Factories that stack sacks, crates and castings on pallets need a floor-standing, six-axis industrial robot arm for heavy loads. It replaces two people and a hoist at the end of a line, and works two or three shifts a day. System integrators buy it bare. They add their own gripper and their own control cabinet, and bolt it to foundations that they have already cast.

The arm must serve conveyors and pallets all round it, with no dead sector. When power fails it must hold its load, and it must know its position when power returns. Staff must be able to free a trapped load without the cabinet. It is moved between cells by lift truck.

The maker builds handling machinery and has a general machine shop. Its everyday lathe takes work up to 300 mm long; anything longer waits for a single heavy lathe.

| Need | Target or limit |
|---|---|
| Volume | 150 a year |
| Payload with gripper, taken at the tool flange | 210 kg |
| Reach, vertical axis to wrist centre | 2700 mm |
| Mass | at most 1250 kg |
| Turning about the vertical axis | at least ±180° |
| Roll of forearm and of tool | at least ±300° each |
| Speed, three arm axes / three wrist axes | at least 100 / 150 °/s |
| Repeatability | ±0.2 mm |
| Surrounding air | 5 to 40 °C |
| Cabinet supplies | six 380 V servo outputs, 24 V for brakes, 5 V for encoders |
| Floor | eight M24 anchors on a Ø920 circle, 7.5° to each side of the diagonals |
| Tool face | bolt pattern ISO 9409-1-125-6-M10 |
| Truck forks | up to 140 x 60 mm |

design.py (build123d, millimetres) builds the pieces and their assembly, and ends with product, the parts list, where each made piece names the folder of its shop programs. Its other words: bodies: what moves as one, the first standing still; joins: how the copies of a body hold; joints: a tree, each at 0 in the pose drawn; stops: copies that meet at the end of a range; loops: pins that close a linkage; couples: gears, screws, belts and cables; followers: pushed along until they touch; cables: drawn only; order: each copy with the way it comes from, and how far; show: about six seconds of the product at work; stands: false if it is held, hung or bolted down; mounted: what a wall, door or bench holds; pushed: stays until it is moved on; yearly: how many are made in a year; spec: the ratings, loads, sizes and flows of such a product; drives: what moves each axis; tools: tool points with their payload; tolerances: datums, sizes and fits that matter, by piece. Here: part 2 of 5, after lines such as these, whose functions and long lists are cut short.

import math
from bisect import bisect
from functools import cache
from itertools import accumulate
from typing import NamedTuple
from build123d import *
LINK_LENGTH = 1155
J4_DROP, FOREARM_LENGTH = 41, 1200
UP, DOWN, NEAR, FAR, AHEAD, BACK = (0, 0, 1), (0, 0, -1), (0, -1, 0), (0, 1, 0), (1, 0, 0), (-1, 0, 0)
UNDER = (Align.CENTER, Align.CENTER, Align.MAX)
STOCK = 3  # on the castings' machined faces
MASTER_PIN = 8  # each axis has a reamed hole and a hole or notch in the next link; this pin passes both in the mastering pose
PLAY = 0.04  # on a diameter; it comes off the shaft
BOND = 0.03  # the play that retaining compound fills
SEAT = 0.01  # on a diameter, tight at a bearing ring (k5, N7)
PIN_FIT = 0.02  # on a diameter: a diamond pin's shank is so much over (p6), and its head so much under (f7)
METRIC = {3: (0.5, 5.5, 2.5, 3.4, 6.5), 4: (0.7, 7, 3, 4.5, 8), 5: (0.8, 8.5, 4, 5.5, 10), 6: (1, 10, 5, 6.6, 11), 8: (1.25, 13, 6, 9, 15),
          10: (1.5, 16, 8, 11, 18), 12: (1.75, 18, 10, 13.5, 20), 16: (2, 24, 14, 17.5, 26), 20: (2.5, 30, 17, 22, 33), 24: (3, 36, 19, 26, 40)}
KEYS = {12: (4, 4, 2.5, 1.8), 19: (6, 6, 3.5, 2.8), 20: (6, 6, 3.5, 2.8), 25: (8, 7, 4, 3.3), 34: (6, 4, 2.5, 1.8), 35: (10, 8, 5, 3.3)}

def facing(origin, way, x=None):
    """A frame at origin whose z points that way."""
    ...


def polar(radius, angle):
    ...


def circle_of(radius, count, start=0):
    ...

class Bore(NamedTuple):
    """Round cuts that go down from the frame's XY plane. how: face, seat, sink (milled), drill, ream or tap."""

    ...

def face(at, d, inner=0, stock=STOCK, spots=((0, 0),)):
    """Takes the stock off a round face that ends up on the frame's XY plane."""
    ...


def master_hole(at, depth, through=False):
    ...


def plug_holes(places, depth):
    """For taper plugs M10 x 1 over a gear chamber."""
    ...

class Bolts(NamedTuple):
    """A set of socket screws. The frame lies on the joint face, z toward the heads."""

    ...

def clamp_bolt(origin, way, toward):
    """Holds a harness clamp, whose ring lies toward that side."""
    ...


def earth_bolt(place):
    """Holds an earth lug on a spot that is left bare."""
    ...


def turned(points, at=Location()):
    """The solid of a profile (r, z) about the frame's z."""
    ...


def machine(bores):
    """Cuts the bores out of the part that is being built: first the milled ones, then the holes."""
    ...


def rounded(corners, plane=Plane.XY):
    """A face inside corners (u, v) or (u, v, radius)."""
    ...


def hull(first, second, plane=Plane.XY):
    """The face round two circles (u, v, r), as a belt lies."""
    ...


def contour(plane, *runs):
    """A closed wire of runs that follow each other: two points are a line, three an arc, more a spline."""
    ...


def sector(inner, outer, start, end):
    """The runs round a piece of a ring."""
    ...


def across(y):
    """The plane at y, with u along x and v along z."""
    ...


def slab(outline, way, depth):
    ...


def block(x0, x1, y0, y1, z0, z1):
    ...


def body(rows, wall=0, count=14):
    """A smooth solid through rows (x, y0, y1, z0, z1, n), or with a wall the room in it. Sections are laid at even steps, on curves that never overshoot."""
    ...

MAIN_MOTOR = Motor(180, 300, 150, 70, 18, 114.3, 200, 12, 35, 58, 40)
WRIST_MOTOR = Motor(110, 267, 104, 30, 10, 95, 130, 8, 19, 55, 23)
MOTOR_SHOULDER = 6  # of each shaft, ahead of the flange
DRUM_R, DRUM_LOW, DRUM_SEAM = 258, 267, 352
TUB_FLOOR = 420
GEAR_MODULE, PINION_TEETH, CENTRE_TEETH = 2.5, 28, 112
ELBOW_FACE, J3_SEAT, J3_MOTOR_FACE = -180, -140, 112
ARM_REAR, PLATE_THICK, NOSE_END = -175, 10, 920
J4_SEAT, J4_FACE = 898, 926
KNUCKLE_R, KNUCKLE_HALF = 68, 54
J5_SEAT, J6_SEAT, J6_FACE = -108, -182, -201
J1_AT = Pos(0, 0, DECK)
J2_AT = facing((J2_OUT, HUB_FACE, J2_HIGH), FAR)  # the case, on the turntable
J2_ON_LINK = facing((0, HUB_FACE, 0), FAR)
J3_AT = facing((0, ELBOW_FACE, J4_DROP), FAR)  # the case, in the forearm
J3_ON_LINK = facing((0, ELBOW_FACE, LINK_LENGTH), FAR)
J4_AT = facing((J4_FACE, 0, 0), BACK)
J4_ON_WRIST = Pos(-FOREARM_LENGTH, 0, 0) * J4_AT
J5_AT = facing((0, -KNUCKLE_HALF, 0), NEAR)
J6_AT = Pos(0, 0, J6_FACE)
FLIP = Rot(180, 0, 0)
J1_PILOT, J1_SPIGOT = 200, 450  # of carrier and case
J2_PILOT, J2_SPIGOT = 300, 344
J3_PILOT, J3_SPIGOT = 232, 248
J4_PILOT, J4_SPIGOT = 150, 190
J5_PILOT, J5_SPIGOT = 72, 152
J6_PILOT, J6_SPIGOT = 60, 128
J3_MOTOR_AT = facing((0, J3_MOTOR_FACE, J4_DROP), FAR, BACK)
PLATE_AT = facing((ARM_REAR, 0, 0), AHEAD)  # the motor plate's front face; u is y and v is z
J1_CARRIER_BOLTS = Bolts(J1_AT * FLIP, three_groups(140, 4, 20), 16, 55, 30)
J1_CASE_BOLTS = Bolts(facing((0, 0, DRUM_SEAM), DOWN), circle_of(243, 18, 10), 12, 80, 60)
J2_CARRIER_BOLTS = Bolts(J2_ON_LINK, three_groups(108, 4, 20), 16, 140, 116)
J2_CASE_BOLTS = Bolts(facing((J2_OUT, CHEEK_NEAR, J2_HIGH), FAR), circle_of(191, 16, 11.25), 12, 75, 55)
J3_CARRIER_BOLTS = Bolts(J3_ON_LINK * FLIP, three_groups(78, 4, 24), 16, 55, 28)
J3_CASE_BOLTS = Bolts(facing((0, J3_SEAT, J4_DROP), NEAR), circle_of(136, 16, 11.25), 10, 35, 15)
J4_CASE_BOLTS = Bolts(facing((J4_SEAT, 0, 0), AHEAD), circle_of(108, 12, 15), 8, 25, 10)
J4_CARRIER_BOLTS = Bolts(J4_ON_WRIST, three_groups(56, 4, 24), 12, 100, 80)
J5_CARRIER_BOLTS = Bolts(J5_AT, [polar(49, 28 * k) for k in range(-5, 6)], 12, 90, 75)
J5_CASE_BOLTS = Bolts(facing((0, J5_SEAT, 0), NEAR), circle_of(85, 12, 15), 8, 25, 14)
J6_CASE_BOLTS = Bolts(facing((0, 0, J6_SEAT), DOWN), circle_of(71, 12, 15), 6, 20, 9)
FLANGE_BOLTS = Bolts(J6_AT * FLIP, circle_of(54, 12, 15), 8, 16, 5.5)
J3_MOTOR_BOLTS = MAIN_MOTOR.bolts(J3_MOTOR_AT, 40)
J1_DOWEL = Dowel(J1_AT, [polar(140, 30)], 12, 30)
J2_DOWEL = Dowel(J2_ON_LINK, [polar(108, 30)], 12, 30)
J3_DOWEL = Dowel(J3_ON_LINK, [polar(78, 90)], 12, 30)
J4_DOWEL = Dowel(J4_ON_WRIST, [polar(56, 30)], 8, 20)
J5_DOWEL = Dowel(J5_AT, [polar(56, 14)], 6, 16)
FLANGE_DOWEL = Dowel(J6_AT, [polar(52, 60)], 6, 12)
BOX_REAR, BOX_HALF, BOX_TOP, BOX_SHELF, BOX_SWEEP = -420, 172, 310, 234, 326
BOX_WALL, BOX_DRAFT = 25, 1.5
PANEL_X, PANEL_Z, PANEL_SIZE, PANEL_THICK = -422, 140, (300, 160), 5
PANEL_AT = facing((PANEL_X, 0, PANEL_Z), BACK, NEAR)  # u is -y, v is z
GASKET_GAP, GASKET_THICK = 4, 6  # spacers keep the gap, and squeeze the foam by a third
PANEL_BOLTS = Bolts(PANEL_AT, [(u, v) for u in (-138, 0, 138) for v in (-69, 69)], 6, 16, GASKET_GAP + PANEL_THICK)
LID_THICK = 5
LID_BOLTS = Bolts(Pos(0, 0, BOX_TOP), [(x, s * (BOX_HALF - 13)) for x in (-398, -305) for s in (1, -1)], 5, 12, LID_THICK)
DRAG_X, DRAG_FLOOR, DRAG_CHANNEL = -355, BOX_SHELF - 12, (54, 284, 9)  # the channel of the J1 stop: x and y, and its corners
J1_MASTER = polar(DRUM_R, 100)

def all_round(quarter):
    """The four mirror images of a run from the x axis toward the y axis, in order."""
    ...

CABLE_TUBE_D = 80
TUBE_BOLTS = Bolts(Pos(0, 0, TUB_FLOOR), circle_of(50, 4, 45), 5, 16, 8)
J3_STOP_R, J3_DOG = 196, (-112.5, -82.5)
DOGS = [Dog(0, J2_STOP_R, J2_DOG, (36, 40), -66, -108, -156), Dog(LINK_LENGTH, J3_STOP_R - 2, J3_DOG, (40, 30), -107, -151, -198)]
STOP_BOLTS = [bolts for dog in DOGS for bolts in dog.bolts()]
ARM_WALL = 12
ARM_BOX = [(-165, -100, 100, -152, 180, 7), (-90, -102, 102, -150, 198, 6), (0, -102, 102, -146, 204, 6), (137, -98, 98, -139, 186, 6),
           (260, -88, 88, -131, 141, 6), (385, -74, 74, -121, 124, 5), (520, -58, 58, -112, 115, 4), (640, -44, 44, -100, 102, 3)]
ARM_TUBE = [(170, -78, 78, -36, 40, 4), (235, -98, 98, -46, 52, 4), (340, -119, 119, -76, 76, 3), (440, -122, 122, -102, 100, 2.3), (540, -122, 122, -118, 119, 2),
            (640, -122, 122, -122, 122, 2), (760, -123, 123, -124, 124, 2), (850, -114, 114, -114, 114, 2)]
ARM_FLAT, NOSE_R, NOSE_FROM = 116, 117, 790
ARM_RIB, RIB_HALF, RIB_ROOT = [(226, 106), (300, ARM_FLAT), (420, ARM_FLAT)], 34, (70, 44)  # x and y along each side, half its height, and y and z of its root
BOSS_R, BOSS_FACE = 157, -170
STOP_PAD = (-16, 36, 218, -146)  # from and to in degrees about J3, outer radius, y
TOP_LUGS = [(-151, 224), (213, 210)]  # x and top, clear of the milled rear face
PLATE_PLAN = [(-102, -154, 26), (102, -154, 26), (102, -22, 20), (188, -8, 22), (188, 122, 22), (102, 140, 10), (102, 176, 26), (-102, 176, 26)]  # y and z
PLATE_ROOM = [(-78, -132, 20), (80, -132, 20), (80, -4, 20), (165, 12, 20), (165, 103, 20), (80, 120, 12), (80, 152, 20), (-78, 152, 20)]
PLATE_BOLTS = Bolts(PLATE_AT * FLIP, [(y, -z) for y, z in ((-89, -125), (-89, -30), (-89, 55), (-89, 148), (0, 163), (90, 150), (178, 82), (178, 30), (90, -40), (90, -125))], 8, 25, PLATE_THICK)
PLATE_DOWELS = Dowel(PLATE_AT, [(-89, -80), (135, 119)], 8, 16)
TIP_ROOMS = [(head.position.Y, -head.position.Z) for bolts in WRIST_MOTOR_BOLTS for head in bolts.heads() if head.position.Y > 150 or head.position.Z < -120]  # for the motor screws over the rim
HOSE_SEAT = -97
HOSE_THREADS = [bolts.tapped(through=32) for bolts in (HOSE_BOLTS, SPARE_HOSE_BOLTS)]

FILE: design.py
BELT_ROOM_VENTS = [Bore("drill", facing((-100, s * 103, -100), (0, s, 0)), 6.6, 24, through=True) for s in (-1, 1)]
SIDE_PAD = (358, 470, 108, 84)  # x from and to, y, top
SIDE_PAD_HOLES = [(383, 56), (444, 56)]
NOSE_AT = J4_CASE_BOLTS.at
ARM_CLAMP_BOLT = clamp_bolt((-120, 24, -160), DOWN, BACK)
CUP_FLOOR = -56  # of the J3 reducer's chamber
J3_PLUGS_AT = [facing((x, -116, J4_DROP + z), (x, 0, z), FAR) for x, z in (polar(BOSS_R + 2, a) for a in (157.5, 247.5))]  # grease and vent
FOREARM_BORES = [
    face(facing((0, BOSS_FACE, J4_DROP), NEAR), 2 * BOSS_R + 8, 286),
    Bore("seat", facing((0, BOSS_FACE, J4_DROP), NEAR), 298, J3_SEAT - BOSS_FACE, rough=238),
    Bore("seat", J3_CASE_BOLTS.at, J3_SPIGOT, 22, rough=244, sealed=True),
    face(facing((0, CUP_FLOOR, J4_DROP), NEAR), 66),
    Bore("seat", facing((0, CUP_FLOOR, J4_DROP), NEAR), 40, 7),
    Bore("sink", facing((0, CUP_FLOOR + 7, J4_DROP), NEAR), 32, 6),
    J3_CASE_BOLTS.tapped(),
    Bore("tap", facing((0, STOP_PAD[3], J4_DROP), NEAR), 12, 20, [polar(J3_STOP_R, a) for a in (-8, 6, 20)], countersink=18),
    *HOSE_THREADS,
    *BELT_ROOM_VENTS,
    Bore("tap", facing((0, -SIDE_PAD[2], 0), NEAR), 10, 30, SIDE_PAD_HOLES, through=True),
    Bore("tap", Pos(0, 0, SIDE_PAD[3]), 6, 10, [(x, 11 - SIDE_PAD[2]) for x in (398, 430)]),
    *[Bore("tap", Pos(x, 0, top), 8, 14, [(0, -20), (0, 20)]) for x, top in TOP_LUGS],
    face(J3_MOTOR_AT, 229, 100),
    Bore("seat", J3_MOTOR_AT, MAIN_MOTOR.pilot, 36, rough=108),
    J3_MOTOR_BOLTS.tapped(through=34),
    Bore("sink", PLATE_BOLTS.at, 16, 2, TIP_ROOMS),
    PLATE_BOLTS.tapped(),
    PLATE_DOWELS.above(),
    face(NOSE_AT, 2 * NOSE_R + 8, J4_SPIGOT - 12),
    Bore("seat", NOSE_AT, J4_SPIGOT, 44, rough=J4_SPIGOT - 2 * STOCK, sealed=True),
    ARM_CLAMP_BOLT.tapped(),
    master_hole(Pos(0, 0, J4_DROP - LINK_LENGTH) * DOGS[1].frame(STOP_BOLTS[2].at.position.Y) * facing((BOSS_R + 2, 0, 0), AHEAD), 11),
    J4_CASE_BOLTS.tapped(),
    *plug_holes(J3_PLUGS_AT, 38),
]


def arm_tube(wall=0):
    flats = [block(150, 830, s * (ARM_FLAT - wall) - 30 * (s < 0), s * (ARM_FLAT - wall) + 30 * (s > 0), -100, 100) for s in (1, -1)]
    return body(ARM_TUBE, wall).cut(*flats)


def arm_ribs(wall=0):
    (root, wide), first = RIB_ROOT, ARM_RIB[0][0] + wall
    outline = lambda s, y: [(s * (root - wall), wall - wide), (s * (y - wall), wall - RIB_HALF), (s * (y - wall), RIB_HALF - wall), (s * (root - wall), wide - wall)]
    return [Solid.make_loft([rounded(outline(s, y), Plane.YZ.offset(max(x, first))).outer_wire() for x, y in ARM_RIB], ruled=True) for s in (1, -1)]


@cache
def forearm_outside():
    with BuildPart() as part:
        add(body(ARM_BOX))
        add(arm_tube())
        add(arm_ribs())
        add(turned([(0, NOSE_FROM - J4_SEAT), (NOSE_R - 4, NOSE_FROM - J4_SEAT), (NOSE_R, NOSE_FROM - J4_SEAT + 20), (NOSE_R, STOCK), (0, STOCK)], NOSE_AT * Rot(0, 0, 90)))
        add(slab(rounded(PLATE_PLAN, Plane(PLATE_AT).offset(-STOCK)), AHEAD, 28 + STOCK))
        add(slab(rounded([(60, -26), (186, -6, 22), (186, 120, 22), (60, 144)], Plane(PLATE_AT).offset(20)), AHEAD, 39))
        add(turned([(0, -90), (BOSS_R + 2, -90), (BOSS_R, STOCK), (0, STOCK)], facing((0, BOSS_FACE, J4_DROP), NEAR)))
        add(turned([(0, -40), (115, -40), (113, STOCK), (0, STOCK)], J3_MOTOR_AT))
        a0, a1, r, y = STOP_PAD
        with BuildSketch(across(y)):
            with Locations((0, J4_DROP)):
                add(Face(contour(Plane.XY, *sector(150, r, a0, a1))))
        extrude(amount=80, dir=FAR)
        for x, top in TOP_LUGS:
            with BuildSketch(Plane.XY.offset(top)):
                with Locations((x, 0)):
                    RectangleRounded(34, 72, 12)
            extrude(amount=-64, taper=-5)
        with BuildSketch(across(HOSE_SEAT)):
            with Locations((285, 78)):
                RectangleRounded(96, 44, 10)
        extrude(amount=-2 * HOSE_SEAT, dir=FAR)
        add(turned([(0, -20), (17, -20), (15, 0), (0, 0)], ARM_CLAMP_BOLT.at))
        add(turned([(0, -30), (20, -30), (13, 0), (0, 0)], Pos(76, 62, 203)))  # the boss on the elbow
        x0, x1, y, top = SIDE_PAD
        add(slab(rounded([(x0, 20), (x1, 20), (x1 - 4, top, 6), (x0 + 4, top, 6)], across(-y)), FAR, 56))
    return part.part


@cache
def forearm_room():
    with BuildPart() as part:
        add(body(ARM_BOX, ARM_WALL))
        add(block(-200, ARM_REAR + 34, -200, 200, -200, 250), mode=Mode.SUBTRACT)
        add(arm_tube(ARM_WALL))
        add(arm_ribs(ARM_WALL))
        add(turned([(0, -120), (99, -120), (99, -50), (J4_SPIGOT / 2 - STOCK, -42), (J4_SPIGOT / 2 - STOCK, 20), (0, 20)], NOSE_AT * Rot(0, 0, 90)))
        add(slab(rounded(PLATE_ROOM, Plane(PLATE_AT).offset(-20)), AHEAD, 70))
        add(turned([(0, CUP_FLOOR + 12), (129, CUP_FLOOR + 12), (137, CUP_FLOOR + 4), (138, -95), (160, -112), (0, -112)], facing((0, 0, J4_DROP), FAR)), mode=Mode.SUBTRACT)
        add(turned([(0, -34), (108, -34), (118, 0), (0, 0)], J3_MOTOR_AT), mode=Mode.SUBTRACT)
        add(turned([(0, -50), (54, -50), (54, 20), (0, 20)], J3_MOTOR_AT))
        a0, a1, r, y = STOP_PAD
        add(slab(contour(across(y + 28), *sector(BOSS_R + 5, r - 14, a0 + 5, a1 - 5)).moved(Pos(0, 0, J4_DROP)), FAR, 60))
    return part.part


def forearm_cup():  # the J3 reducer's chamber; what stays as cast is 5 or more from the reducer
    return turned([(0, BOSS_FACE - 20), (146, BOSS_FACE - 20), (146, J3_SEAT - STOCK), (122, J3_SEAT - STOCK), (122, J3_SEAT + 17), (126, J3_SEAT + 21), (126, CUP_FLOOR - 3), (122, CUP_FLOOR + 1),
                   (31, CUP_FLOOR + 1), (30, CUP_FLOOR - 2), (0, CUP_FLOOR - 2)], facing((0, 0, J4_DROP), FAR))


def make_forearm():
    with BuildPart() as part:
        add(forearm_outside())
        add([forearm_room(), forearm_cup(), block(ARM_REAR - 10, ARM_REAR, -200, 200, -200, 250)], mode=Mode.SUBTRACT)
        machine(FOREARM_BORES)
    return part.part


# ---------------------------------------------------------------- wrist body and head
COLLAR_REAR = NOSE_END + 1 - FOREARM_LENGTH
COLLAR = [(100, COLLAR_REAR - STOCK), (100, -250), (92, -222), (62, -221), (52, -140), (51, 0)]  # r and x
COLLAR_AT = facing((COLLAR_REAR, 0, 0), BACK)
NECK_REAR_BEARING, NECK_FRONT_BEARING = J4_FACE - FOREARM_LENGTH, -75  # where each begins
TRUNNION_AT = facing((0, KNUCKLE_HALF, 0), FAR)
TRUNNION_PILOT = 48
TRUNNION_BOLTS = Bolts(TRUNNION_AT, circle_of(41, 4, 45), 8, 25, 12)
# The knuckle holds 0.15 litre of gear oil
KNUCKLE_PLUGS_AT = [facing((KNUCKLE_R * x, 0, KNUCKLE_R * z), (x, 0, z), FAR) for x, _, z in (UP, AHEAD)]
J4_MASTER_NOTCH = (COLLAR[0][0] - MASTER_PIN / 2, -232)  # its floor, and the x at which it has run out
J5_MASTER = -77.5  # x, with the flange down
WRIST_BODY_BORES = [
    face(COLLAR_AT, 208, 60),
    Bore("seat", COLLAR_AT, J4_PILOT, 5, rough=72),
    Bore("seat", J4_ON_WRIST, 80 - SEAT, 18, rough=72),
    Bore("bore", facing((NECK_FRONT_BEARING - 15, 0, 0), BACK), 68 - SEAT, 32, rough=65),
    J4_CARRIER_BOLTS.tapped(),
    J4_DOWEL.below(),
    J5_DOWEL.below(),
    face(J5_AT, 2 * KNUCKLE_R + 8, 60),
    Bore("seat", J5_AT, J5_PILOT, 8, rough=68),
    J5_CARRIER_BOLTS.tapped(),
    face(TRUNNION_AT, 2 * KNUCKLE_R + 8, 36),
    Bore("seat", TRUNNION_AT, TRUNNION_PILOT, 26, rough=42),
    TRUNNION_BOLTS.tapped(),
    master_hole(facing((J5_MASTER, 52, 0), FAR), 9),
    *plug_holes(KNUCKLE_PLUGS_AT, 32),
]


@cache
def wrist_body_outside():
    with BuildPart() as part:
        add(turned([(0, COLLAR[0][1]), *COLLAR, (0, 0)], facing((0, 0, 0), AHEAD)))
        half = KNUCKLE_HALF + STOCK
        add(turned([(0, -half), (KNUCKLE_R - 1.3, -half), (KNUCKLE_R, 0), (KNUCKLE_R - 1.3, half), (0, half)], facing((0, 0, 0), FAR)))
    return part.part


@cache
def wrist_body_room():
    with BuildPart() as part:
        add(turned([(0, COLLAR_REAR - 30), (36, COLLAR_REAR - 30), (36, -90), (32.5, -84), (32.5, -58), (35, -58), (35, -20), (0, -20)], facing((0, 0, 0), AHEAD)))
        add(turned([(0, -80), (34, -80), (34, -46), (38, -44), (38, 20), (21, 32), (21, 80), (0, 80)], facing((0, 0, 0), FAR, UP)))
    return part.part


def make_wrist_body():
    with BuildPart() as part:
        add(wrist_body_outside())
        add(wrist_body_room(), mode=Mode.SUBTRACT)
        add(block(COLLAR_REAR - 10, J4_MASTER_NOTCH[1], J4_MASTER_NOTCH[0], 110, -MASTER_PIN / 2, MASTER_PIN / 2), mode=Mode.SUBTRACT)
        machine(WRIST_BODY_BORES)
    return part.part


FORK_HALF, RING_R, RING_OUTER, DOME_SEAM = KNUCKLE_HALF + 3, 100, -140, -128
BARREL_R, BARREL_TOP, WEB_Y = 87, -136, -78
GABLE = [(86, -125), (12, -73)]  # x and z of the roof that clears the neck at 125 degrees
BEVEL_Z = -104  # the J6 bevel shaft
CHEEK_PLAN = ((0, 16, 86), (0, BEVEL_Z, 56))
CHEEK_ROOM = ((0, 0, 68), (0, BEVEL_Z, 41))
CHEEK_FLOOR, CHEEK_RIM = 72, 98
RIM_AT = facing((0, CHEEK_RIM, 0), FAR)  # u is x, v is -z
COVER_BOLTS = Bolts(RIM_AT, [(s * x, -z) for x, z in ((36, 80), (76, 14), (62, -60), (34, -140)) for s in (1, -1)], 5, 12, 5)
CARTRIDGE_AT = facing((0, CHEEK_FLOOR - 4, BEVEL_Z), FAR)
# The cartridge slides along the J6 axis to tension the cheek belt; the shim under the last mitre gear is then picked for the backlash.
CHEEK_TAKE_UP, GEAR_SHIM = 1, 1.5
CARTRIDGE_BOLTS = Bolts(CARTRIDGE_AT, circle_of(32, 4, 45), 4, 10, 3)
HEAD_PLUG = Bore("tap", facing((-2, -92, -132), NEAR), 10, 12, pitch=1)
HEAD_DRAIN_AT = facing((-84, 0, -138), BACK)
DOME_SCREWS = [facing((x, (DOME_SEAM + RING_OUTER) / 2, z), (x, 0, z), FAR) for x, z in (polar(RING_R - 2.6, a) for a in (170, 250))]
HEAD_BORES = [
    face(facing((0, RING_OUTER, 0), NEAR), 208, 170),
    face(facing((0, DOME_SEAM, 0), NEAR), 208, 2 * RING_R - 5.2, DOME_SEAM - RING_OUTER),
    Bore("seat", facing((0, RING_OUTER, 0), NEAR), 186, J5_SEAT - RING_OUTER, rough=146),
    Bore("seat", J5_CASE_BOLTS.at, J5_SPIGOT, -FORK_HALF - J5_SEAT, rough=146, sealed=True),
    J5_CASE_BOLTS.tapped(),
    HEAD_PLUG,
    Bore("drill", HEAD_PLUG.at, 6, 50, through=True),
    Bore("seat", facing((0, CHEEK_FLOOR, 0), FAR), 125 - SEAT, 13, rough=112),
    Bore("sink", facing((0, CHEEK_FLOOR - 13, 0), FAR), 119, 3, rough=112),
    Bore("sink", CARTRIDGE_AT * Pos(0, 0, 4), 80, 4, rough=42),
    Bore("sink", CARTRIDGE_AT, TRUNNION_PILOT, 44, rough=42, travel=CHEEK_TAKE_UP),
    CARTRIDGE_BOLTS.tapped(),
    COVER_BOLTS.tapped(),
    face(J6_CASE_BOLTS.at, 2 * BARREL_R + 8, 116),
    Bore("seat", J6_CASE_BOLTS.at, J6_SPIGOT, 42, rough=52, sealed=True),
    J6_CASE_BOLTS.tapped(),
    *[Bore("tap", at, 4, 5, through=True) for at in DOME_SCREWS],
    *plug_holes([HEAD_DRAIN_AT], 46),
    master_hole(RIM_AT * Pos(J5_MASTER, 0), CHEEK_RIM - FORK_HALF, through=True),
]


@cache
def head_outside():
    (x0, z0), (x1, z1) = GABLE
    with BuildPart() as part:
        add(turned([(0, J6_SEAT - STOCK), (BARREL_R, J6_SEAT - STOCK), (BARREL_R, -158), (BARREL_R - 9, -155), (BARREL_R - 1, BARREL_TOP + 14), (BARREL_R - 1, -70), (0, -70)]))
        add(slab(rounded([(-x0, -166), (x0, -166), (x0, -70), (-x0, -70)], across(20)), FAR, FORK_HALF - 20))
        add(slab(rounded([(-200, z0 - 80), (-x1, z1), (x1, z1), (200, z0 - 80), (200, 0), (-200, 0)], across(-100)), FAR, 200), mode=Mode.SUBTRACT)
        add([block(-200, 200, -200, WEB_Y, -200, 0), block(-200, 200, CHEEK_FLOOR - 1, 200, -158, 0)], mode=Mode.SUBTRACT)
        add(slab(rounded([(-92, -38), (-52, -154), (-40, -166), (40, -166), (52, -154), (92, -38)], across(WEB_Y)), FAR, -FORK_HALF - WEB_Y))
        add(turned([(0, FORK_HALF), (RING_R + 2, FORK_HALF), (RING_R, STOCK - RING_OUTER), (0, STOCK - RING_OUTER)], facing((0, 0, 0), NEAR)))
        add(slab(hull(*CHEEK_PLAN, across(FORK_HALF)), FAR, CHEEK_RIM + STOCK - FORK_HALF))
        with BuildSketch(across(WEB_Y)):
            with Locations((12, -132)):
                SlotOverall(60, 32)
        extrude(amount=14, dir=NEAR, taper=3)
        Cylinder(KNUCKLE_R + 3, 2 * FORK_HALF, rotation=(90, 0, 0), mode=Mode.SUBTRACT)
    return part.part


@cache
def head_room():
    with BuildPart() as part:
        add(turned([(0, FORK_HALF - 1), (73, FORK_HALF - 1), (73, STOCK - J5_SEAT), (90, STOCK - J5_SEAT), (90, 160), (0, 160)], facing((0, 0, 0), NEAR)))
        add(slab(hull(*CHEEK_ROOM, across(CHEEK_FLOOR)), FAR, 50))
        add(turned([(0, FORK_HALF - 1), (56, FORK_HALF - 1), (56, 80), (0, 80)], facing((0, 0, 0), FAR)))
        add(turned([(0, -26), (24, -26), (24, 24), (21, 24), (21, 80), (0, 80)], facing((0, 0, BEVEL_Z), FAR)))
        add(turned([(0, -200), (61, -200), (61, -142), (26, -142), (26, BEVEL_Z - 6), (0, BEVEL_Z - 6)]))
        add(turned([(0, -150), (50, -150), (50, -134), (33, -116), (0, -116)], Pos(0, -9)))
    return part.part


def make_wrist_head():
    with BuildPart() as part:
        add(head_outside())
        add([head_room(), block(-100, 100, CHEEK_RIM, 120, -200, 120)], mode=Mode.SUBTRACT)
        machine(HEAD_BORES)
    return part.part


# ---------------------------------------------------------------- standard parts
def ring(inner, outer, low, high):
    return turned([(inner, low), (outer, low), (outer, high), (inner, high)])


def drive_socket(key, top, depth):
    with BuildSketch(Plane.XY.offset(top)) as sketch:
        RegularPolygon(key / 2, 6, major_radius=False)
    extrude(sketch.sketch, amount=-depth, mode=Mode.SUBTRACT)


@cache
def make_screw(size, length, kind="ISO4762"):
    r, (_, head, key, *_) = size / 2, METRIC[size]
    top, crown = {"ISO4762": (size, [(r, 0), (head / 2, 0), (head / 2, size, 0.1 * size), (0, size)]),
                  "ISO7380": (0.55 * size, [(r, 0), (0.95 * size, 0), (0.95 * size, 0.3), (0.75 * size, 0.38 * size), (0.4 * size, 0.55 * size), (0, 0.55 * size)]),
                  "ISO10642": (0, [(r, -0.62 * size), (1.12 * size, 0), (0, 0)]),
                  "ISO4026": (0, [(r, 0), (0, 0)])}[kind]
    with BuildPart() as part:
        add(turned([(0, -length), (r, -length, min(0.6, 0.12 * size)), *crown]))
        drive_socket(key if kind == "ISO4762" else size / 2, top, 0.5 * size)
    return part.part


@cache
def make_dowel(d, length):
    with BuildPart() as part:
        add(turned([(0, 0), (d / 2, 0, d / 10), (d / 2, length, d / 10), (0, length)]))
    return part.part


@cache
def make_diamond_pin(d, length):
    """Its lower half is pressed in. The upper is relieved along x, which points at the spigot, so that it only clocks."""
    shank, head, half = (d + PIN_FIT) / 2, (d - PIN_FIT) / 2, length / 2
    with BuildPart() as part:
        add(turned([(0, 0), (shank, 0, d / 10), (shank, half), (head, half), (head, length, d / 10), (0, length)]))
        with BuildSketch(Plane.XY.offset(half)):
            Circle(d)
            Polygon((0.4 * d, 0), (0, 0.625 * d), (-0.4 * d, 0), (0, -0.625 * d), align=None, mode=Mode.SUBTRACT)
        extrude(amount=half, mode=Mode.SUBTRACT)
    return part.part


@cache
def make_key(shaft, length):
    """DIN 6885 A, lying on a shaft along z, on its +x side."""
    width, height, depth, _ = KEYS[shaft]
    with BuildPart() as part:
        with BuildSketch(Plane.YZ.offset(shaft / 2 - depth)):
            SlotOverall(length, width, rotation=90)
        extrude(amount=height)
    return part.part


def keyseat(shaft, length, z):
    add(make_key(shaft, length).moved(Pos(0, 0, z)), mode=Mode.SUBTRACT)


def keyway(shaft, low, high):
    width, _, _, depth = KEYS[shaft]
    add(block(0, shaft / 2 + depth, -width / 2 - 0.01, width / 2 + 0.01, low, high), mode=Mode.SUBTRACT)


# All are sealed and greased, so that the belts stay dry
BEARINGS = {"6001": (12, 28, 8), "6008": (40, 68, 15), "6208": (40, 80, 18), "6702": (15, 21, 4), "6706": (30, 37, 4), "6802": (15, 24, 5), "6804": (20, 32, 7), "6807": (35, 47, 7),
            "6808": (40, 52, 7), "6811": (55, 72, 9), "6820": (100, 125, 13), "6901": (12, 24, 6), "22210": (50, 90, 23)}


@cache
def make_bearing(number, inner):
    """The balls are drawn as a rib of the outer ring that runs in the inner ring's groove"""
    bore, outside, width = BEARINGS[number]
    groove, split, race = ((bore + share * (outside - bore)) / 2 for share in (0.17, 0.32, 0.72))
    with BuildPart() as part:
        if inner:
            add(ring(bore / 2, split, 0, width))
            add(ring(groove, split, 0.3 * width, 0.7 * width), mode=Mode.SUBTRACT)
        else:
            add(turned([(split + 0.05, 0.3), (race, 0.3), (race, 0), (outside / 2, 0), (outside / 2, width), (race, width), (race, width - 0.3), (split + 0.05, width - 0.3)]))
            add(ring(groove + 0.05, race, 0.3 * width + 0.05, 0.7 * width - 0.05))
    return part.part


@cache
def make_o_ring(bore, cord):
    with BuildPart() as part:
        Torus((bore + cord) / 2, cord / 2)
    return part.part


def make_wave_washer(inner, outer, room, thick=0.4):
    """Three waves, drawn 0.3 higher than the room that they are pressed into."""
    rise = room + 0.3 - thick
    wave = lambda r, lift: Edge.make_spline([Vector(*polar(r, a), lift - 0.15 + rise * math.cos(math.radians(1.5 * a)) ** 2) for a in range(0, 360, 15)], periodic=True, parameters=list(range(25)))
    rims = [wave(inner, 0), wave(outer, 0), wave(outer, thick), wave(inner, thick)]
    with BuildPart() as part:
        add(Solid(Shell([Face.make_surface_from_curves(a, b) for a, b in zip(rims, rims[1:] + rims[:1])])))
    return part.part


@cache
def make_lip_seal(shaft, outside, width):
    r, big = shaft / 2, outside / 2
    with BuildPart() as part:
        add(turned([(r + 1, 0), (big, 0), (big, width), (big - 1.5, width), (big - 1.5, 2), (r + 2.2, 2), (r + 2.2, width - 1), (r + 0.6, width - 1), (r, width - 2)]))
    return part.part


def make_sealing_cap(outside, width):
    """A steel cup in a rubber jacket, which closes a bore."""
    with BuildPart() as part:
        add(turned([(0, 0), (outside / 2, 0), (outside / 2, width, 0.5), (outside / 2 - 2, width), (outside / 2 - 2, 2), (0, 2)]))
    return part.part


@cache
def make_plug(collar=14, high=3, size=10):
    """A screw plug with a fine thread, and its sealing face on z = 0."""
    with BuildPart() as part:
        add(turned([(0, -8), (size / 2, -8, 0.6), (size / 2, 0), (collar / 2, 0), (collar / 2, high, high / 4), (0, high)]))
        drive_socket(5, high, 5)
    return part.part


@cache
def make_buffer(d, high, screw, grip):
    _, _, _, hole, sink = METRIC[screw]
    with BuildPart() as part:
        add(turned([(hole / 2, 0), (d / 2, 0), (d / 2, high, d / 15), (sink / 2, high), (sink / 2, grip), (hole / 2, grip)]))
    return part.part


@cache
def make_ring(bore, outside, width):
    """A plain ring: a shim, a bonded seal or a rubber bush."""
    with BuildPart() as part:
        add(ring(bore / 2, outside / 2, 0, width))
    return part.part

SQUARE_NUT = (13, 6.5)  # DIN 557 M8


@cache
def make_square_nut():
    with BuildPart() as part:
        with BuildSketch():
            Rectangle(SQUARE_NUT[0], SQUARE_NUT[0])
            Circle(4, mode=Mode.SUBTRACT)
        extrude(amount=SQUARE_NUT[1])
    return part.part


def make_screw_cap():  # the ribs by which it grips are left undrawn
    with BuildPart() as part:
        add(turned([(0, 0), (7.5, 0), (7.5, -3.5, 0.4), (6, -3.5), (6, -1.2), (0, -1.2)]))
    return part.part


CLAMP_BORE, CLAMP_OUT = 50, 48
CABLE_BUSH = (CLAMP_BORE, 70.4, 44)  # split, and squeezed into a 70 hole; it grips the harness


def make_harness_clamp():
    """Its foot lies on z = 0 round the screw; the harness runs along y."""
    with BuildPart() as part:
        add(block(-12, CLAMP_OUT + 10, -11, 11, 0, 6))
        with BuildSketch(across(-11)):
            with Locations((CLAMP_OUT, CLAMP_BORE / 2 + 5)):
                Circle(CLAMP_BORE / 2 + 4.5)
        extrude(amount=22, dir=FAR)
        with Locations((CLAMP_OUT, 0, CLAMP_BORE / 2 + 5)):
            Cylinder(CLAMP_BORE / 2, 30, rotation=(90, 0, 0), mode=Mode.SUBTRACT)
        Cylinder(METRIC[8][3] / 2, 20, mode=Mode.SUBTRACT)
    return part.part


# ---------------------------------------------------------------- teeth
BACKLASH = 0.15


def flank(module, teeth, count=5, backlash=BACKLASH):
    """Points (radius, half angle) up an involute tooth, from its root or base circle to its tip."""
    pitch = module * teeth / 2
    base, involute = pitch * math.cos(math.radians(20)), lambda a: math.tan(a) - a
    low = max(base, pitch - 1.25 * module)
    radii = [low + (pitch + module - low) * k / (count - 1) for k in range(count)]
    return [(r, math.degrees((math.pi * module / 2 - backlash) / (2 * pitch) + involute(math.radians(20)) - involute(math.acos(min(1, base / r))))) for r in radii]


def spur_outline(module, teeth, backlash=BACKLASH):
    """One tooth is centred on +x."""
    side, root, runs = flank(module, teeth, 3, backlash), module * (teeth / 2 - 1.25), []
    for k in range(teeth):
        middle, step = 360 * k / teeth, 360 / teeth
        rise, fall = [polar(r, middle - a) for r, a in side], [polar(r, middle + a) for r, a in side[::-1]]
        gap = [polar(root, middle + side[0][1]), polar(root, middle + step - side[0][1])] if side[0][0] > root + 0.01 else []
        floor = [fall[-1], *gap, polar(side[0][0], middle + step - side[0][1])]
        runs += [rise, [rise[-1], fall[0]], fall, *map(list, zip(floor, floor[1:]))]
    return Face(contour(Plane.XY, *runs))


SPLINE_MODULE, SPLINE_CLEAR, RUN_OUT = 0.6, 0.15, 8  # involute splines, centred on their flanks and greased; the clearance at their tips


def spline_teeth(d):
    return round(d / SPLINE_MODULE) - 2


def spline_bore(d):
    """The hole that is broached for a shaft of that diameter."""
    return d - 4 * SPLINE_MODULE


def broach_outline(d):
    """The corners of the broach."""
    teeth = spline_teeth(d)
    side = flank(SPLINE_MODULE, teeth, 3, 0)
    (r0, a0), (r1, a1) = side[1:]
    side = [(min(side[0][0], spline_bore(d) / 2 - 0.1), side[0][1]), side[1], (r1 + SPLINE_CLEAR, a1 + (a1 - a0) * SPLINE_CLEAR / (r1 - r0))]
    return [polar(r, 360 * k / teeth + s * a) for k in range(teeth) for s in (-1, 1) for r, a in side[::-s]]


def run_out(d, low):
    """The groove into which the hob runs."""
    return round(d / 2 - 2.25 * SPLINE_MODULE - 0.15, 1), low, low + RUN_OUT


def cut_spline(d, low, high):
    with BuildSketch(Plane.XY.offset(low)) as sketch:
        Circle(d)
        add(spur_outline(SPLINE_MODULE, spline_teeth(d), PLAY), mode=Mode.SUBTRACT)
    extrude(sketch.sketch, amount=high - low, mode=Mode.SUBTRACT)


def cut_splined_hole(d, low, high):
    add(slab(rounded(broach_outline(d), Plane.XY.offset(low)), UP, high - low), mode=Mode.SUBTRACT)


@cache
def make_mitre_gear(module, teeth, width, bore, hub, back):
    """A stock mitre gear, bored and keyed to order, with its cone's apex at the origin and a tooth on +x; the hub ends at z = back."""
    cone = module * teeth / math.sqrt(2)
    toe = 1 - width / cone
    spot = lambda high, side=0: Vector((cone + high) / math.sqrt(2), side, (cone - high) / math.sqrt(2))
    side = [(x - cone, y) for x, y in (polar(r, a) for r, a in flank(module, teeth * math.sqrt(2), 3))]
    rise, fall = [spot(h, -w) for h, w in side], [spot(h, w) for h, w in side[::-1]]
    foot = [spot(-1.6 * module, s * side[0][1]) for s in (1, -1)]
    outline = lambda f: contour(Plane.XY, *[[p * f for p in run] for run in (rise, [rise[-1], fall[0]], fall, [fall[-1], foot[0]], foot, [foot[1], rise[0]])])
    tooth = Solid.make_loft([outline(1), outline(toe)], ruled=True)
    heel, rim = spot(-1.25 * module), spot(-2.4 * module)
    nose = bore + 3.5 if bore < 20 else hub - 2
    with BuildPart() as part:
        add(turned([(bore / 2, rim.Z * toe), (rim.X * toe * 0.985, rim.Z * toe), (heel.X * toe * 0.995, heel.Z * toe * 0.995), (heel.X * 1.005, heel.Z * 1.005), (rim.X + 0.3, rim.Z + 0.3),
                    (hub / 2, rim.Z + 0.3), (hub / 2, back - 0.5), (nose / 2, back - 0.5), (nose / 2, back), (bore / 2, back)]))
        with PolarLocations(0, teeth):
            add(tooth)
        keyway(bore, 0, back)
    return part.part


J5_MITRE_PINION, J5_MITRE_WHEEL, J6_MITRE = (2.5, 25, 11, 34, 46, 60), (2.5, 25, 11, 20, 40, 48), (2, 20, 9, 12, 22, 34)

BELT_PITCH, BELT_WIDTH, BELT_THICK, BELT_CORD = 8, 12, 2.6, 0.8  # 8MGT; its teeth are left undrawn, and the pulleys' grooves are plain round ones
MOTOR_TEETH, CHEEK_TEETH = 28, 22
GROOVE_WIDTH, GROOVE_DEPTH = 4.8, 3.4


def pulley_radius(teeth):
    return round(teeth * BELT_PITCH / (2 * math.pi) - BELT_CORD, 2)


@cache
def make_belt(teeth, span):
    with BuildPart() as part:
        with BuildSketch():
            with Locations((span / 2, 0)):
                SlotCenterToCenter(span, 2 * (pulley_radius(teeth) + BELT_THICK))
                SlotCenterToCenter(span, 2 * pulley_radius(teeth), mode=Mode.SUBTRACT)
        extrude(amount=BELT_WIDTH / 2, both=True)
    return part.part


# ---------------------------------------------------------------- servo motors, bought with brake and encoder
SIGNAL_PLUG = 23
PLUGS = {23: (1, 30), 40: (1.5, 45)}  # by thread: pitch and length; the backshell is left off


def motor_sockets(motor):
    """The frames of the power and the encoder socket, on their mouths."""
    if motor is WRIST_MOTOR:
        return [facing((40, s * 14, motor.length + 13), AHEAD) for s in (1, -1)]
    return [facing((motor.square / 2 + 16, s * 26, motor.length - motor.cap_length - 40), AHEAD) for s in (1, -1)]


def motor_rooms(motor):
    """Where rotor, brake and encoder begin and end along z."""
    end = motor.length - motor.cap_length
    return (40, end - 64), (end - 50, end - 8), (end + 4, motor.length - 8)


@cache
def make_motor_stator(motor):
    half, notch = motor.square / 2, motor.bolt_circle / 2 / math.sqrt(2) - 0.75 * motor.bolt - 3
    corner = [(half, notch - 6), (notch + 5, notch), (notch, notch + 5), (notch, half)]
    (core0, core1), (_, brake1), (cap0, cap1) = motor_rooms(motor)
    r, gap, room = motor.shaft / 2 + 0.05, 0.26 * motor.square + 0.5, 0.36 * motor.square
    with BuildPart() as part:
        with BuildSketch():
            RectangleRounded(motor.square, motor.square, 0.07 * motor.square)
        extrude(amount=motor.flange)
        Cylinder((motor.pilot - PLAY) / 2, 3, align=UNDER)
        with BuildSketch(Plane.XY.offset(motor.flange)):
            Polygon(*[p for quarter in all_round(corner) for p in quarter], align=None)
        extrude(amount=motor.length - motor.cap_length - motor.flange)
        with BuildSketch(Plane.XY.offset(motor.length - motor.cap_length)):
            Polygon(*[p for quarter in all_round([(motor.cap / 2, 0.27 * motor.cap), (0.33 * motor.cap, 0.36 * motor.cap), (0.3 * motor.cap, motor.cap / 2)]) for p in quarter], align=None)
        extrude(amount=motor.cap_length)
        for at, d in zip(motor_sockets(motor), (motor.plug, SIGNAL_PLUG)):
            add(turned([(0, -18), (d / 2, -18), (d / 2, 0, 0.5), (0, 0)], at))
        if motor is WRIST_MOTOR:
            add(block(12, 28, -27, 27, motor.length, motor.length + 26))
        add(turned([(0, -3), (r, -3), (r, core0 - 8), (room, core0 - 8), (room, core0), (gap, core0), (gap, core1), (room, core1), (room, brake1), (r, brake1), (r, cap0), (28, cap0), (28, cap1), (0, cap1)]), mode=Mode.SUBTRACT)
        machine([motor.bolts(Location(), 0).cleared()])
    return part.part


@cache
def make_motor_rotor(motor):
    (core0, core1), _, (cap0, _) = motor_rooms(motor)
    r, core = motor.shaft / 2 - 0.01, 0.26 * motor.square
    with BuildPart() as part:
        add(turned([(0, -motor.shaft_length), (r, -motor.shaft_length, 1), (r, -MOTOR_SHOULDER), (r + 3, -MOTOR_SHOULDER), (r + 3, -3.3), (r, -3.3),
                    (r, core0), (core, core0), (core, core1), (r, core1), (r, cap0 - 1), (4, cap0 - 1), (4, cap0 + 10), (0, cap0 + 10)]))
        with Locations((0, 0, 23 - motor.shaft_length)):
            add(make_key(motor.shaft, 40))
    return part.part


@cache
def make_motor_brake(motor):
    with BuildPart() as part:
        add(ring(motor.shaft / 2 + 0.5, 0.36 * motor.square, *motor_rooms(motor)[1]))
    return part.part


@cache
def make_motor_encoder(motor):
    cap0 = motor_rooms(motor)[2][0]
    with BuildPart() as part:
        add(turned([(4.05, cap0), (25, cap0), (25, cap0 + 17), (0, cap0 + 17), (0, cap0 + 11), (4.05, cap0 + 11)]))
    return part.part


@cache
def make_motor_plug(d):
    """A keyed round plug with a coupling nut."""
    r, (pitch, length) = d / 2, PLUGS[d]
    with BuildPart() as part:
        add(turned([(r, -8), (r + pitch, -8), (r + pitch, 0), (r + 0.4, 2), (r + 0.4, 0.6 * length), (0.8 * r, length), (0, length), (0, 0), (r, 0)]))
    return part.part


# ---------------------------------------------------------------- two-stage cycloidal reducers, bought
# They are built-in units, made to order for these housings; a catalogue unit of the same diameter is rated a quarter to a third lower on J3 to J6.
# Discs, cranks, pins and lip seals are left undrawn
class Reducer(NamedTuple):
    case: list  # r and z of its outside, from the output end
    bore: int  # the radius of the main bearings' seat in the case
    core: int  # and on the carrier
    nose: list  # r and z of the carrier's output end, from its hollow outward
    length: int
    feed: list  # the input's profile
    seal: tuple  # the O-ring on the case's spigot: spigot, z, cord
    case_holes: list
    carrier_holes: list
    floats: float = 0  # the room round an input that the motor's shaft alone centres

    def races(self):
        z0, z1 = self.case[0][1], self.case[-1][1]
        width = round((z1 - z0) / 4)
        return (z0 + 2, z0 + 2 + width), (z1 - 2 - width, z1 - 2)

    def input_bearing(self, play=0):
        r = self.nose[0][0]
        return ring(r - 1, r + 3 + (play or -self.floats), self.length - 16 - play, self.length - 8 + play)


PILOT_PLAY = 0.15  # of the three large carriers, which centre no shaft


def spigot(d, low, high, play=PLAY):
    """Its end has a lead-in."""
    r = (d - play) / 2
    return [(r, low), (r, high - math.copysign(1, high - low)), (d / 2 - 1, high)]


def local(place, *bores):
    return [b.within(place) for b in bores]


STRIKER_LOW, STRIKER_TOP = 245, 282
FLANGE_RIM = 141
J6_MASTER = polar(FLANGE_RIM / 2, 120)
DRIVE_D, END_FLOAT = {4: 45, 5: 30, 6: 15}, 1.5  # the long shafts, and the room at each of their ends
J4_SOCKET = (97, 134)  # floor and mouth, in the J4 reducer's frame
STRIKER_BOLTS = Bolts(facing((0, 0, DRUM_LOW), DOWN), [polar(245, a) for a in (-20, 0, 20)], 10, 25, 11)
REDUCERS = {
    1: Reducer([(DRUM_R - 2, 35), (DRUM_R, 37), (DRUM_R, 120), *spigot(J1_SPIGOT, 120, 128)], 205, 176, [(50, 30), (50, -10), *spigot(J1_PILOT, 0, -10, PILOT_PLAY)[::-1], (230, 0), (230, 33)], 128,
               [(44, 60), (49.95, 60), (49.95, 131), (44, 131)], (J1_SPIGOT, 124, 3),
               local(J1_AT, J1_CASE_BOLTS.sunk(25), J1_CASE_BOLTS.cleared(), STRIKER_BOLTS.tapped(), master_hole(facing((*J1_MASTER, DRUM_LOW), DOWN), 40)),
               local(J1_AT, J1_CARRIER_BOLTS.tapped(), J1_DOWEL.above())),
    2: Reducer([(176, 14), (180, 18), (180, 53), (205, 53), (205, 79), *spigot(J2_SPIGOT, 79, 94), (166, 94), (166, 128)], 154, 132, [(28, 30), (28, 0), *spigot(J2_PILOT, 12, 0, PILOT_PLAY)[::-1]], 133,
               [(0, 60), (27.6, 60), (27.6, 160), (17.5, 160, 1), (17.5, 110), (0, 110)], (J2_SPIGOT, 86, 3),
               local(J2_AT, J2_CASE_BOLTS.tapped(through=26)), local(J2_ON_LINK, J2_CARRIER_BOLTS.sunk(17), J2_CARRIER_BOLTS.cleared(), J2_DOWEL.above()), floats=0.4),
    3: Reducer([(147, 14), (147, 40), *spigot(J3_SPIGOT, 40, 55), (120, 55), (120, 116)], 110, 94, [(20, 30), (20, 0), *spigot(J3_PILOT, 12, 0, PILOT_PLAY)[::-1]], 120,
               [(0, 60), (19.95, 60), (19.95, 120), (12.5, 120, 1), (12.5, 79.5), (0, 79.5)], (J3_SPIGOT, 47, 3),
               local(J3_AT, J3_CASE_BOLTS.sunk(11), J3_CASE_BOLTS.cleared()), local(J3_ON_LINK, J3_CARRIER_BOLTS.tapped(), J3_DOWEL.above())),
    4: Reducer([(NOSE_R, J4_FACE - NOSE_END), (NOSE_R, J4_FACE - J4_SEAT), *spigot(J4_SPIGOT, J4_FACE - J4_SEAT, 43), (91, 43), (91, 90)], 84, 70, [(23, 30), (23, 1), (33, 1), (33, 0), *spigot(J4_PILOT, 5.5, 0)[::-1]], 93,
               [(17, 10), (22.95, 10), (22.95, 94), (29, 94), (29, J4_SOCKET[1]), (spline_bore(DRIVE_D[4]) / 2, J4_SOCKET[1], 6), (spline_bore(DRIVE_D[4]) / 2, J4_SOCKET[0]), (17, J4_SOCKET[0])],
               (J4_SPIGOT, 35, 2.5),
               local(J4_AT, J4_CASE_BOLTS.sunk(12), J4_CASE_BOLTS.cleared(), master_hole(facing((NOSE_END, COLLAR[0][0], 0), AHEAD), 12)),
               local(J4_ON_WRIST, J4_CARRIER_BOLTS.sunk(13), J4_CARRIER_BOLTS.cleared(), J4_DOWEL.above())),
    5: Reducer([(75, 4), (75, 30), *spigot(J5_SPIGOT, 54, 31)[::-1], (92, 54), (92, 68), (76, 68), (76, 84)], 70, 60, [(14, 30), (14, -5), *spigot(J5_PILOT, 0, -5)[::-1], (66, 0), (66, 3)], 88,
               [(0, -27), (10 - BOND / 2, -27, 0.5), (10 - BOND / 2, -6), (13.95, -6), (13.95, 84), (5.95, 84), (5.95, 93), (0, 93)], (J5_SPIGOT, 44, 2.5),
               local(J5_AT, J5_CASE_BOLTS.cleared()), local(J5_AT, J5_CARRIER_BOLTS.sunk(13), J5_CARRIER_BOLTS.cleared(), J5_DOWEL.above())),
    6: Reducer([(63, 12), (63, 3), (77, 3), (77, 19), *spigot(J6_SPIGOT, 19, 35), (63, 35), (63, 58)], 57, 48, [(9, 30), (9, -2.5), *spigot(J6_PILOT, 0, -2.5)[::-1], (62.5, 0), (62.5, 11.5)], 60,
               [(0, 12), (8.95, 12), (8.95, 63 - GEAR_SHIM), (6 - BOND / 2, 63 - GEAR_SHIM), (6 - BOND / 2, 81, 0.5), (0, 81)], (J6_SPIGOT, 27, 2),
               local(J6_AT, J6_CASE_BOLTS.sunk(7), J6_CASE_BOLTS.cleared(), master_hole(facing((*J6_MASTER, J6_FACE + 3), DOWN), 10)), local(J6_AT, FLANGE_BOLTS.tapped(through=11.5), FLANGE_DOWEL.above())),
}


def o_ring_groove(spigot_d, z, cord):
    """Floor radius and both flanks of the groove for a static O-ring."""
    return spigot_d / 2 - 0.8 * cord, z - 0.67 * cord, z + 0.67 * cord


def make_reducer_case(axis):
    unit = REDUCERS[axis]
    (_, a), (b, _) = unit.races()
    step, (floor, low, high) = unit.bore - (unit.bore - unit.core) / 3, o_ring_groove(*unit.seal)
    with BuildPart() as part:
        add(turned([*unit.case, (unit.bore, unit.case[-1][1]), (unit.bore, b), (step, b), (step, a), (unit.bore, a), (unit.bore, unit.case[0][1])]))
        add(ring(floor, unit.seal[0] / 2 + 1, low, high), mode=Mode.SUBTRACT)
        if axis == 5:  # an end shield carries the input's far end; the carrier's screws go in through its windows
            add([ring(unit.bore, 76, 84, 89), ring(6, 76, 89, 93)])
            machine([Bore("drill", Pos(0, 0, 93), 20, 4, J5_CARRIER_BOLTS.spots)])
        machine(unit.case_holes)
    return part.part


def make_reducer_carrier(axis):
    unit = REDUCERS[axis]
    (a, _), (_, b) = unit.races()
    lip = unit.core + (unit.bore - unit.core) / 3
    with BuildPart() as part:
        add(turned([*unit.nose, (lip, unit.nose[-1][1]), (lip, a), (unit.core, a), (unit.core, b), (lip, b), (lip, unit.length), (unit.nose[0][0], unit.length)]))
        add(unit.input_bearing(0.05), mode=Mode.SUBTRACT)
        machine(unit.carrier_holes)
    return part.part


@cache
def make_main_bearing(axis):
    """An angular-contact ball bearing, preloaded against its fellow."""
    unit = REDUCERS[axis]
    width, middle, ball = unit.races()[0][1] - unit.races()[0][0], (unit.core + unit.bore) / 2, (unit.bore - unit.core) / 6
    with BuildPart() as part:
        add(ring(unit.core, unit.bore - 0.03, 0, width))
        add([ring(middle - ball, middle + ball, z, z + width / 4) for z in (0, 0.75 * width)], mode=Mode.SUBTRACT)
    return part.part


def make_reducer_input(axis):
    with BuildPart() as part:
        add([turned(REDUCERS[axis].feed), REDUCERS[axis].input_bearing()])
        if axis == 1:  # the centre gear
            extrude(spur_outline(GEAR_MODULE, CENTRE_TEETH).moved(Pos(0, 0, 131)), amount=25, dir=UP)
            add(ring(0, 44, 130, 160), mode=Mode.SUBTRACT)
        if axis == 2:
            keyway(35, 110, 160)
        if axis == 3:
            keyway(25, 80, 120)
        if axis == 4:
            cut_splined_hole(DRIVE_D[4], *J4_SOCKET)
        if axis == 5:
            with Locations((0, 0, -16.5)):
                add(make_key(20, 18))
        if axis == 6:
            keyseat(12, MITRE_KEY[1], BEVEL_Z - J6_FACE - MITRE_KEY[0])
    return part.part


# ---------------------------------------------------------------- turned pieces
class Turning(NamedTuple):
    """Profiles (r, z) or (r, z, chamfer), both with z rising; grooves are (floor radius, z from, z to)."""

    outside: list
    inside: list = []
    grooves: list = []
    inner_grooves: list = []

    def outline(self):
        z0, z1 = self.outside[0][1], self.outside[-1][1]
        inside = self.inside or [(0, z0), (0, z1)]
        return [*self.outside, *inside[::-1]]


def steps(z, *runs, edge=0.5):
    """A stepped profile from z, of (diameter, to z) runs; a diameter of 0 is solid. Both ends are chamfered, and a step between two fits is a taper."""
    points = []
    for d, end in runs:
        taper = 1 if points and abs(d / 2 - points[-1][0]) < 0.025 else 0
        points += [(d / 2, z + taper), (d / 2, end)]
        z = end
    return [(*p, min(edge, abs(points[k][1] - points[1 if k == 0 else -2][1]) / 3)) if k in (0, len(points) - 1) and p[0] else p for k, p in enumerate(points)]


def turn(piece):
    add(turned(piece.outline()))
    for floor, low, high in piece.grooves:
        add(ring(floor, 200, low, high), mode=Mode.SUBTRACT)
    for floor, low, high in piece.inner_grooves:
        add(ring(0, floor, low, high), mode=Mode.SUBTRACT)


def plain(piece, bores=()):
    with BuildPart() as part:
        turn(piece)
        machine(bores)
    return part.part


def belt_grooves(teeth, low, high):
    with BuildSketch(Plane.XY.offset(low)) as sketch:
        with PolarLocations(pulley_radius(teeth) - GROOVE_DEPTH + 6, teeth):
            SlotOverall(12, GROOVE_WIDTH)
    extrude(sketch.sketch, amount=high - low, mode=Mode.SUBTRACT)


TUBE_LOW, TUBE_SEAL = -196, (CABLE_TUBE_D, -12, 3)
TUBE_LIP_SEAL, J3_LIP_SEAL = (CABLE_TUBE_D, 100, 10), (25, 40, 7)
J3_CAP = (2 * REDUCERS[3].nose[0][0], 7)  # closes the carrier's bore toward the link cover
CABLE_TUBE = Turning(steps(TUBE_LOW, (CABLE_TUBE_D - PLAY, 0), (116, 8), edge=1), steps(TUBE_LOW, (70, 8), edge=2), [o_ring_groove(*TUBE_SEAL)])
CABLE_TUBE_BORES = local(Pos(0, 0, TUB_FLOOR), TUBE_BOLTS.cleared())


def make_cable_tube():
    return plain(CABLE_TUBE, CABLE_TUBE_BORES)


PINION_TEETH_Z = (-MAIN_MOTOR.shaft_length, -30)
J1_PINION = Turning(steps(PINION_TEETH_Z[0], (GEAR_MODULE * (PINION_TEETH + 2), PINION_TEETH_Z[1]), (56, -MOTOR_SHOULDER)), steps(PINION_TEETH_Z[0], (35, -MOTOR_SHOULDER)))
PINION_SET_SCREW = Bore("tap", facing((28, 0, -22), AHEAD), 6, 8, through=True)


def make_j1_pinion():
    with BuildPart() as part:
        turn(J1_PINION)
        with BuildSketch(Plane.XY.offset(PINION_TEETH_Z[0])):
            Circle(50)
            add(spur_outline(GEAR_MODULE, PINION_TEETH), mode=Mode.SUBTRACT)
        extrude(amount=PINION_TEETH_Z[1] - PINION_TEETH_Z[0], mode=Mode.SUBTRACT)
        keyway(35, PINION_TEETH_Z[0], 0)
        machine([PINION_SET_SCREW])
    return part.part


STRIKER_R, STRIKER_ARC, STRIKER_TIP, STRIKER_MIDDLE = (233, 267), 38, 318, 265
STRIKER_BORES = [STRIKER_BOLTS.sunk(DRUM_LOW - STRIKER_LOW - STRIKER_BOLTS.grip), STRIKER_BOLTS.cleared()]


@cache
def striker_casting():
    (r0, r1), a = STRIKER_R, STRIKER_ARC
    with BuildPart() as part:
        for inner, levels in ((r0, (STRIKER_LOW, STRIKER_MIDDLE, DRUM_LOW + 2)), (DRUM_R - 2, (DRUM_LOW + 2, STRIKER_TOP))):
            leaning = [(z, 0.03 * abs(z - STRIKER_MIDDLE)) for z in levels]
            add(Solid.make_loft([contour(Plane.XY.offset(z), *sector(inner + d, r1 - d, d / 4 - a, a - d / 4)) for z, d in leaning], ruled=True))
        finger = contour(Plane.XZ, [(0, r1 - 6), (15, r1 - 6)], [(15, r1 - 6), (24, STRIKER_TIP - 32)], [(24, STRIKER_TIP - 32), (20, STRIKER_TIP - 10), (0, STRIKER_TIP)], [(0, STRIKER_TIP), (0, r1 - 6)])
        add(revolve(Face(finger), Axis.Z, mode=Mode.PRIVATE).moved(facing((0, 0, STRIKER_MIDDLE), AHEAD, UP)))
    return part.part


def make_striker():
    with BuildPart() as part:
        add(striker_casting())
        add(ring(0, DRUM_R + 0.3, DRUM_LOW, DRUM_SEAM), mode=Mode.SUBTRACT)
        machine(STRIKER_BORES)
    return part.part


# The J1 stop's frame lies in the middle of its channel's floor.
DRAG_AT = Pos(DRAG_X, 0, DRAG_FLOOR)
RUNNER = (DRAG_CHANNEL[0] - 0.2, 96, 10)  # x and y, and its corners
RUNNER_HIGH, BLADE_HALF, BLADE_TIP, BLADE_TOP = 16, 16, -273 - DRAG_X, BOX_TOP - 1 - DRAG_FLOOR
BLADE_PLAN = [(-RUNNER[0] / 2, -BLADE_HALF, 2), (BLADE_TIP, -BLADE_HALF, 4), (BLADE_TIP, BLADE_HALF, 4), (-RUNNER[0] / 2, BLADE_HALF, 2)]
J1_BUFFER = (50, 55)
J1_BUFFER_BOLTS = [Bolts(facing((0, s * BLADE_HALF, STRIKER_MIDDLE - DRAG_FLOOR), (0, s, 0)), [(0, 0)], 8, 20, 8) for s in (1, -1)]
DRAG_BORES = [J1_BUFFER_BOLTS[0].tapped(through=2 * BLADE_HALF)]
DRAG_TRAVEL = round(BOX_HALF - BOX_WALL - (BOX_TOP - STRIKER_MIDDLE + 0.43 * J1_BUFFER[0]) * math.tan(math.radians(BOX_DRAFT)) - BLADE_HALF - J1_BUFFER[1], 2)


def make_drag_stop():
    """The striker pushes it along its greased channel, so that J1 travels more than a full turn; the lid keeps it down.

    A buffer meets the box's wall at 186.5 degrees, and 20 further on the runner meets the channel's end. The striker's ball then still lies on the blade's flat flank.
    """
    with BuildPart() as part:
        with BuildSketch():
            RectangleRounded(*RUNNER)
        extrude(amount=RUNNER_HIGH)
        extrude(rounded(BLADE_PLAN, Plane.XY.offset(RUNNER_HIGH)), amount=BLADE_TOP - RUNNER_HIGH, dir=UP)
        machine(DRAG_BORES)
    return part.part


LID_REAR, LID_HALF, LID_CLEAR = BOX_REAR + 5, BOX_HALF - 3, DRUM_R + 6
LID_TIP = -math.sqrt(LID_CLEAR**2 - (LID_HALF - 4) ** 2)


def make_box_lid():
    with BuildPart() as part:
        with BuildSketch():
            add(rounded([(LID_REAR, -LID_HALF, 4), (LID_TIP, -LID_HALF), (LID_TIP, LID_HALF), (LID_REAR, LID_HALF, 4)]))
            Circle(LID_CLEAR, mode=Mode.SUBTRACT)
        extrude(amount=LID_THICK)
        with Locations(*[(x, y, LID_THICK) for x, y in LID_BOLTS.spots]):
            CounterSinkHole(METRIC[5][3] / 2, 5.6, counter_sink_angle=90)
    return part.part


# The rear plate's own frame has z = 0 on its inner face.
PLATE_ON_BOX = PANEL_AT * Pos(0, 0, GASKET_GAP)
CONNECTOR_SPOTS = [(0, 12), (-52, 2), (-104, 12)]  # J1 and J2, J3 to J6, signals
CONNECTOR_WIDTH, CONNECTOR_LENGTHS = 35, (66, 86, 66)  # the cut-outs of sizes 10 B and 16 B
CONNECTOR_BOLTS = Bolts(PLATE_ON_BOX * Pos(0, 0, PANEL_THICK),
                        [(u + a, v + s * (length + 17) / 2) for (u, v), length in zip(CONNECTOR_SPOTS, CONNECTOR_LENGTHS) for a in (-16, 16) for s in (-1, 1)], 4, 8, 4)
BOARD_SIZE, BOARD_SPOT, BOARD_THICK, STANDOFF, SWITCH_HIGH = (90, 100), (76, 0), 1.6, 14, 5
BOARD_HOLES = [(s * 39, t * 44) for s in (1, -1) for t in (1, -1)]
CELL_HOLDER = (32, 8)  # Keystone 2460, for an AA cell
CELL_HOLDER_PEGS = [(CELL_HOLDER[0] + s * 6, CELL_HOLDER[1] - s * 23.2) for s in (1, -1)]
BUTTONS = [(x, y) for y in (26, 0, -26) for x in (-14, 14)]  # on the board, which faces the plate
BOARD_AT = PLATE_ON_BOX * Pos(*BOARD_SPOT, PANEL_THICK - STANDOFF - BOARD_THICK)


def on_board(spots):
    return [(BOARD_SPOT[0] + x, BOARD_SPOT[1] + y) for x, y in spots]


PLATE_EARTH_BOLT = earth_bolt(PLATE_ON_BOX * Pos(-12, -46) * Rot(0, 0, 150) * FLIP)
PANEL_DRILLED = local(PLATE_ON_BOX, CONNECTOR_BOLTS.tapped(through=PANEL_THICK), PLATE_EARTH_BOLT.tapped(through=PANEL_THICK)) + [Bore("drill", Pos(0, 0, PANEL_THICK), 4.2, PANEL_THICK, on_board(BOARD_HOLES), through=True)]


def make_connector_plate():
    with BuildPart() as part:
        with BuildSketch():
            RectangleRounded(*PANEL_SIZE, 10)
            for spot, length in zip(CONNECTOR_SPOTS, CONNECTOR_LENGTHS):
                with Locations(spot):
                    RectangleRounded(CONNECTOR_WIDTH, length, 3, mode=Mode.SUBTRACT)
            with Locations(*PANEL_BOLTS.spots):
                Circle(METRIC[6][3] / 2, mode=Mode.SUBTRACT)
            with Locations(*on_board(BUTTONS)):
                Circle(5, mode=Mode.SUBTRACT)
        extrude(amount=PANEL_THICK)
        machine(PANEL_DRILLED)
    return part.part


def make_plate_gasket():
    with BuildPart() as part:
        with BuildSketch():
            RectangleRounded(*PANEL_SIZE, 10)
            RectangleRounded(PANEL_SIZE[0] - 42, PANEL_SIZE[1] - 42, 10, mode=Mode.SUBTRACT)
            with Locations(*PANEL_BOLTS.spots):
                Circle(5, mode=Mode.SUBTRACT)
        extrude(amount=GASKET_THICK)
    return part.part


def make_gasket_spacer():
    return plain(Turning([(5, 0), (5, GASKET_GAP)], [(3.2, 0), (3.2, GASKET_GAP)]))


def make_brake_board():
    with BuildPart() as part:
        with BuildSketch():
            Rectangle(*BOARD_SIZE)
            with Locations(*BOARD_HOLES):
                Circle(1.6, mode=Mode.SUBTRACT)
            with Locations(*CELL_HOLDER_PEGS):
                Circle(1.32, mode=Mode.SUBTRACT)
        extrude(amount=BOARD_THICK)
    return part.part
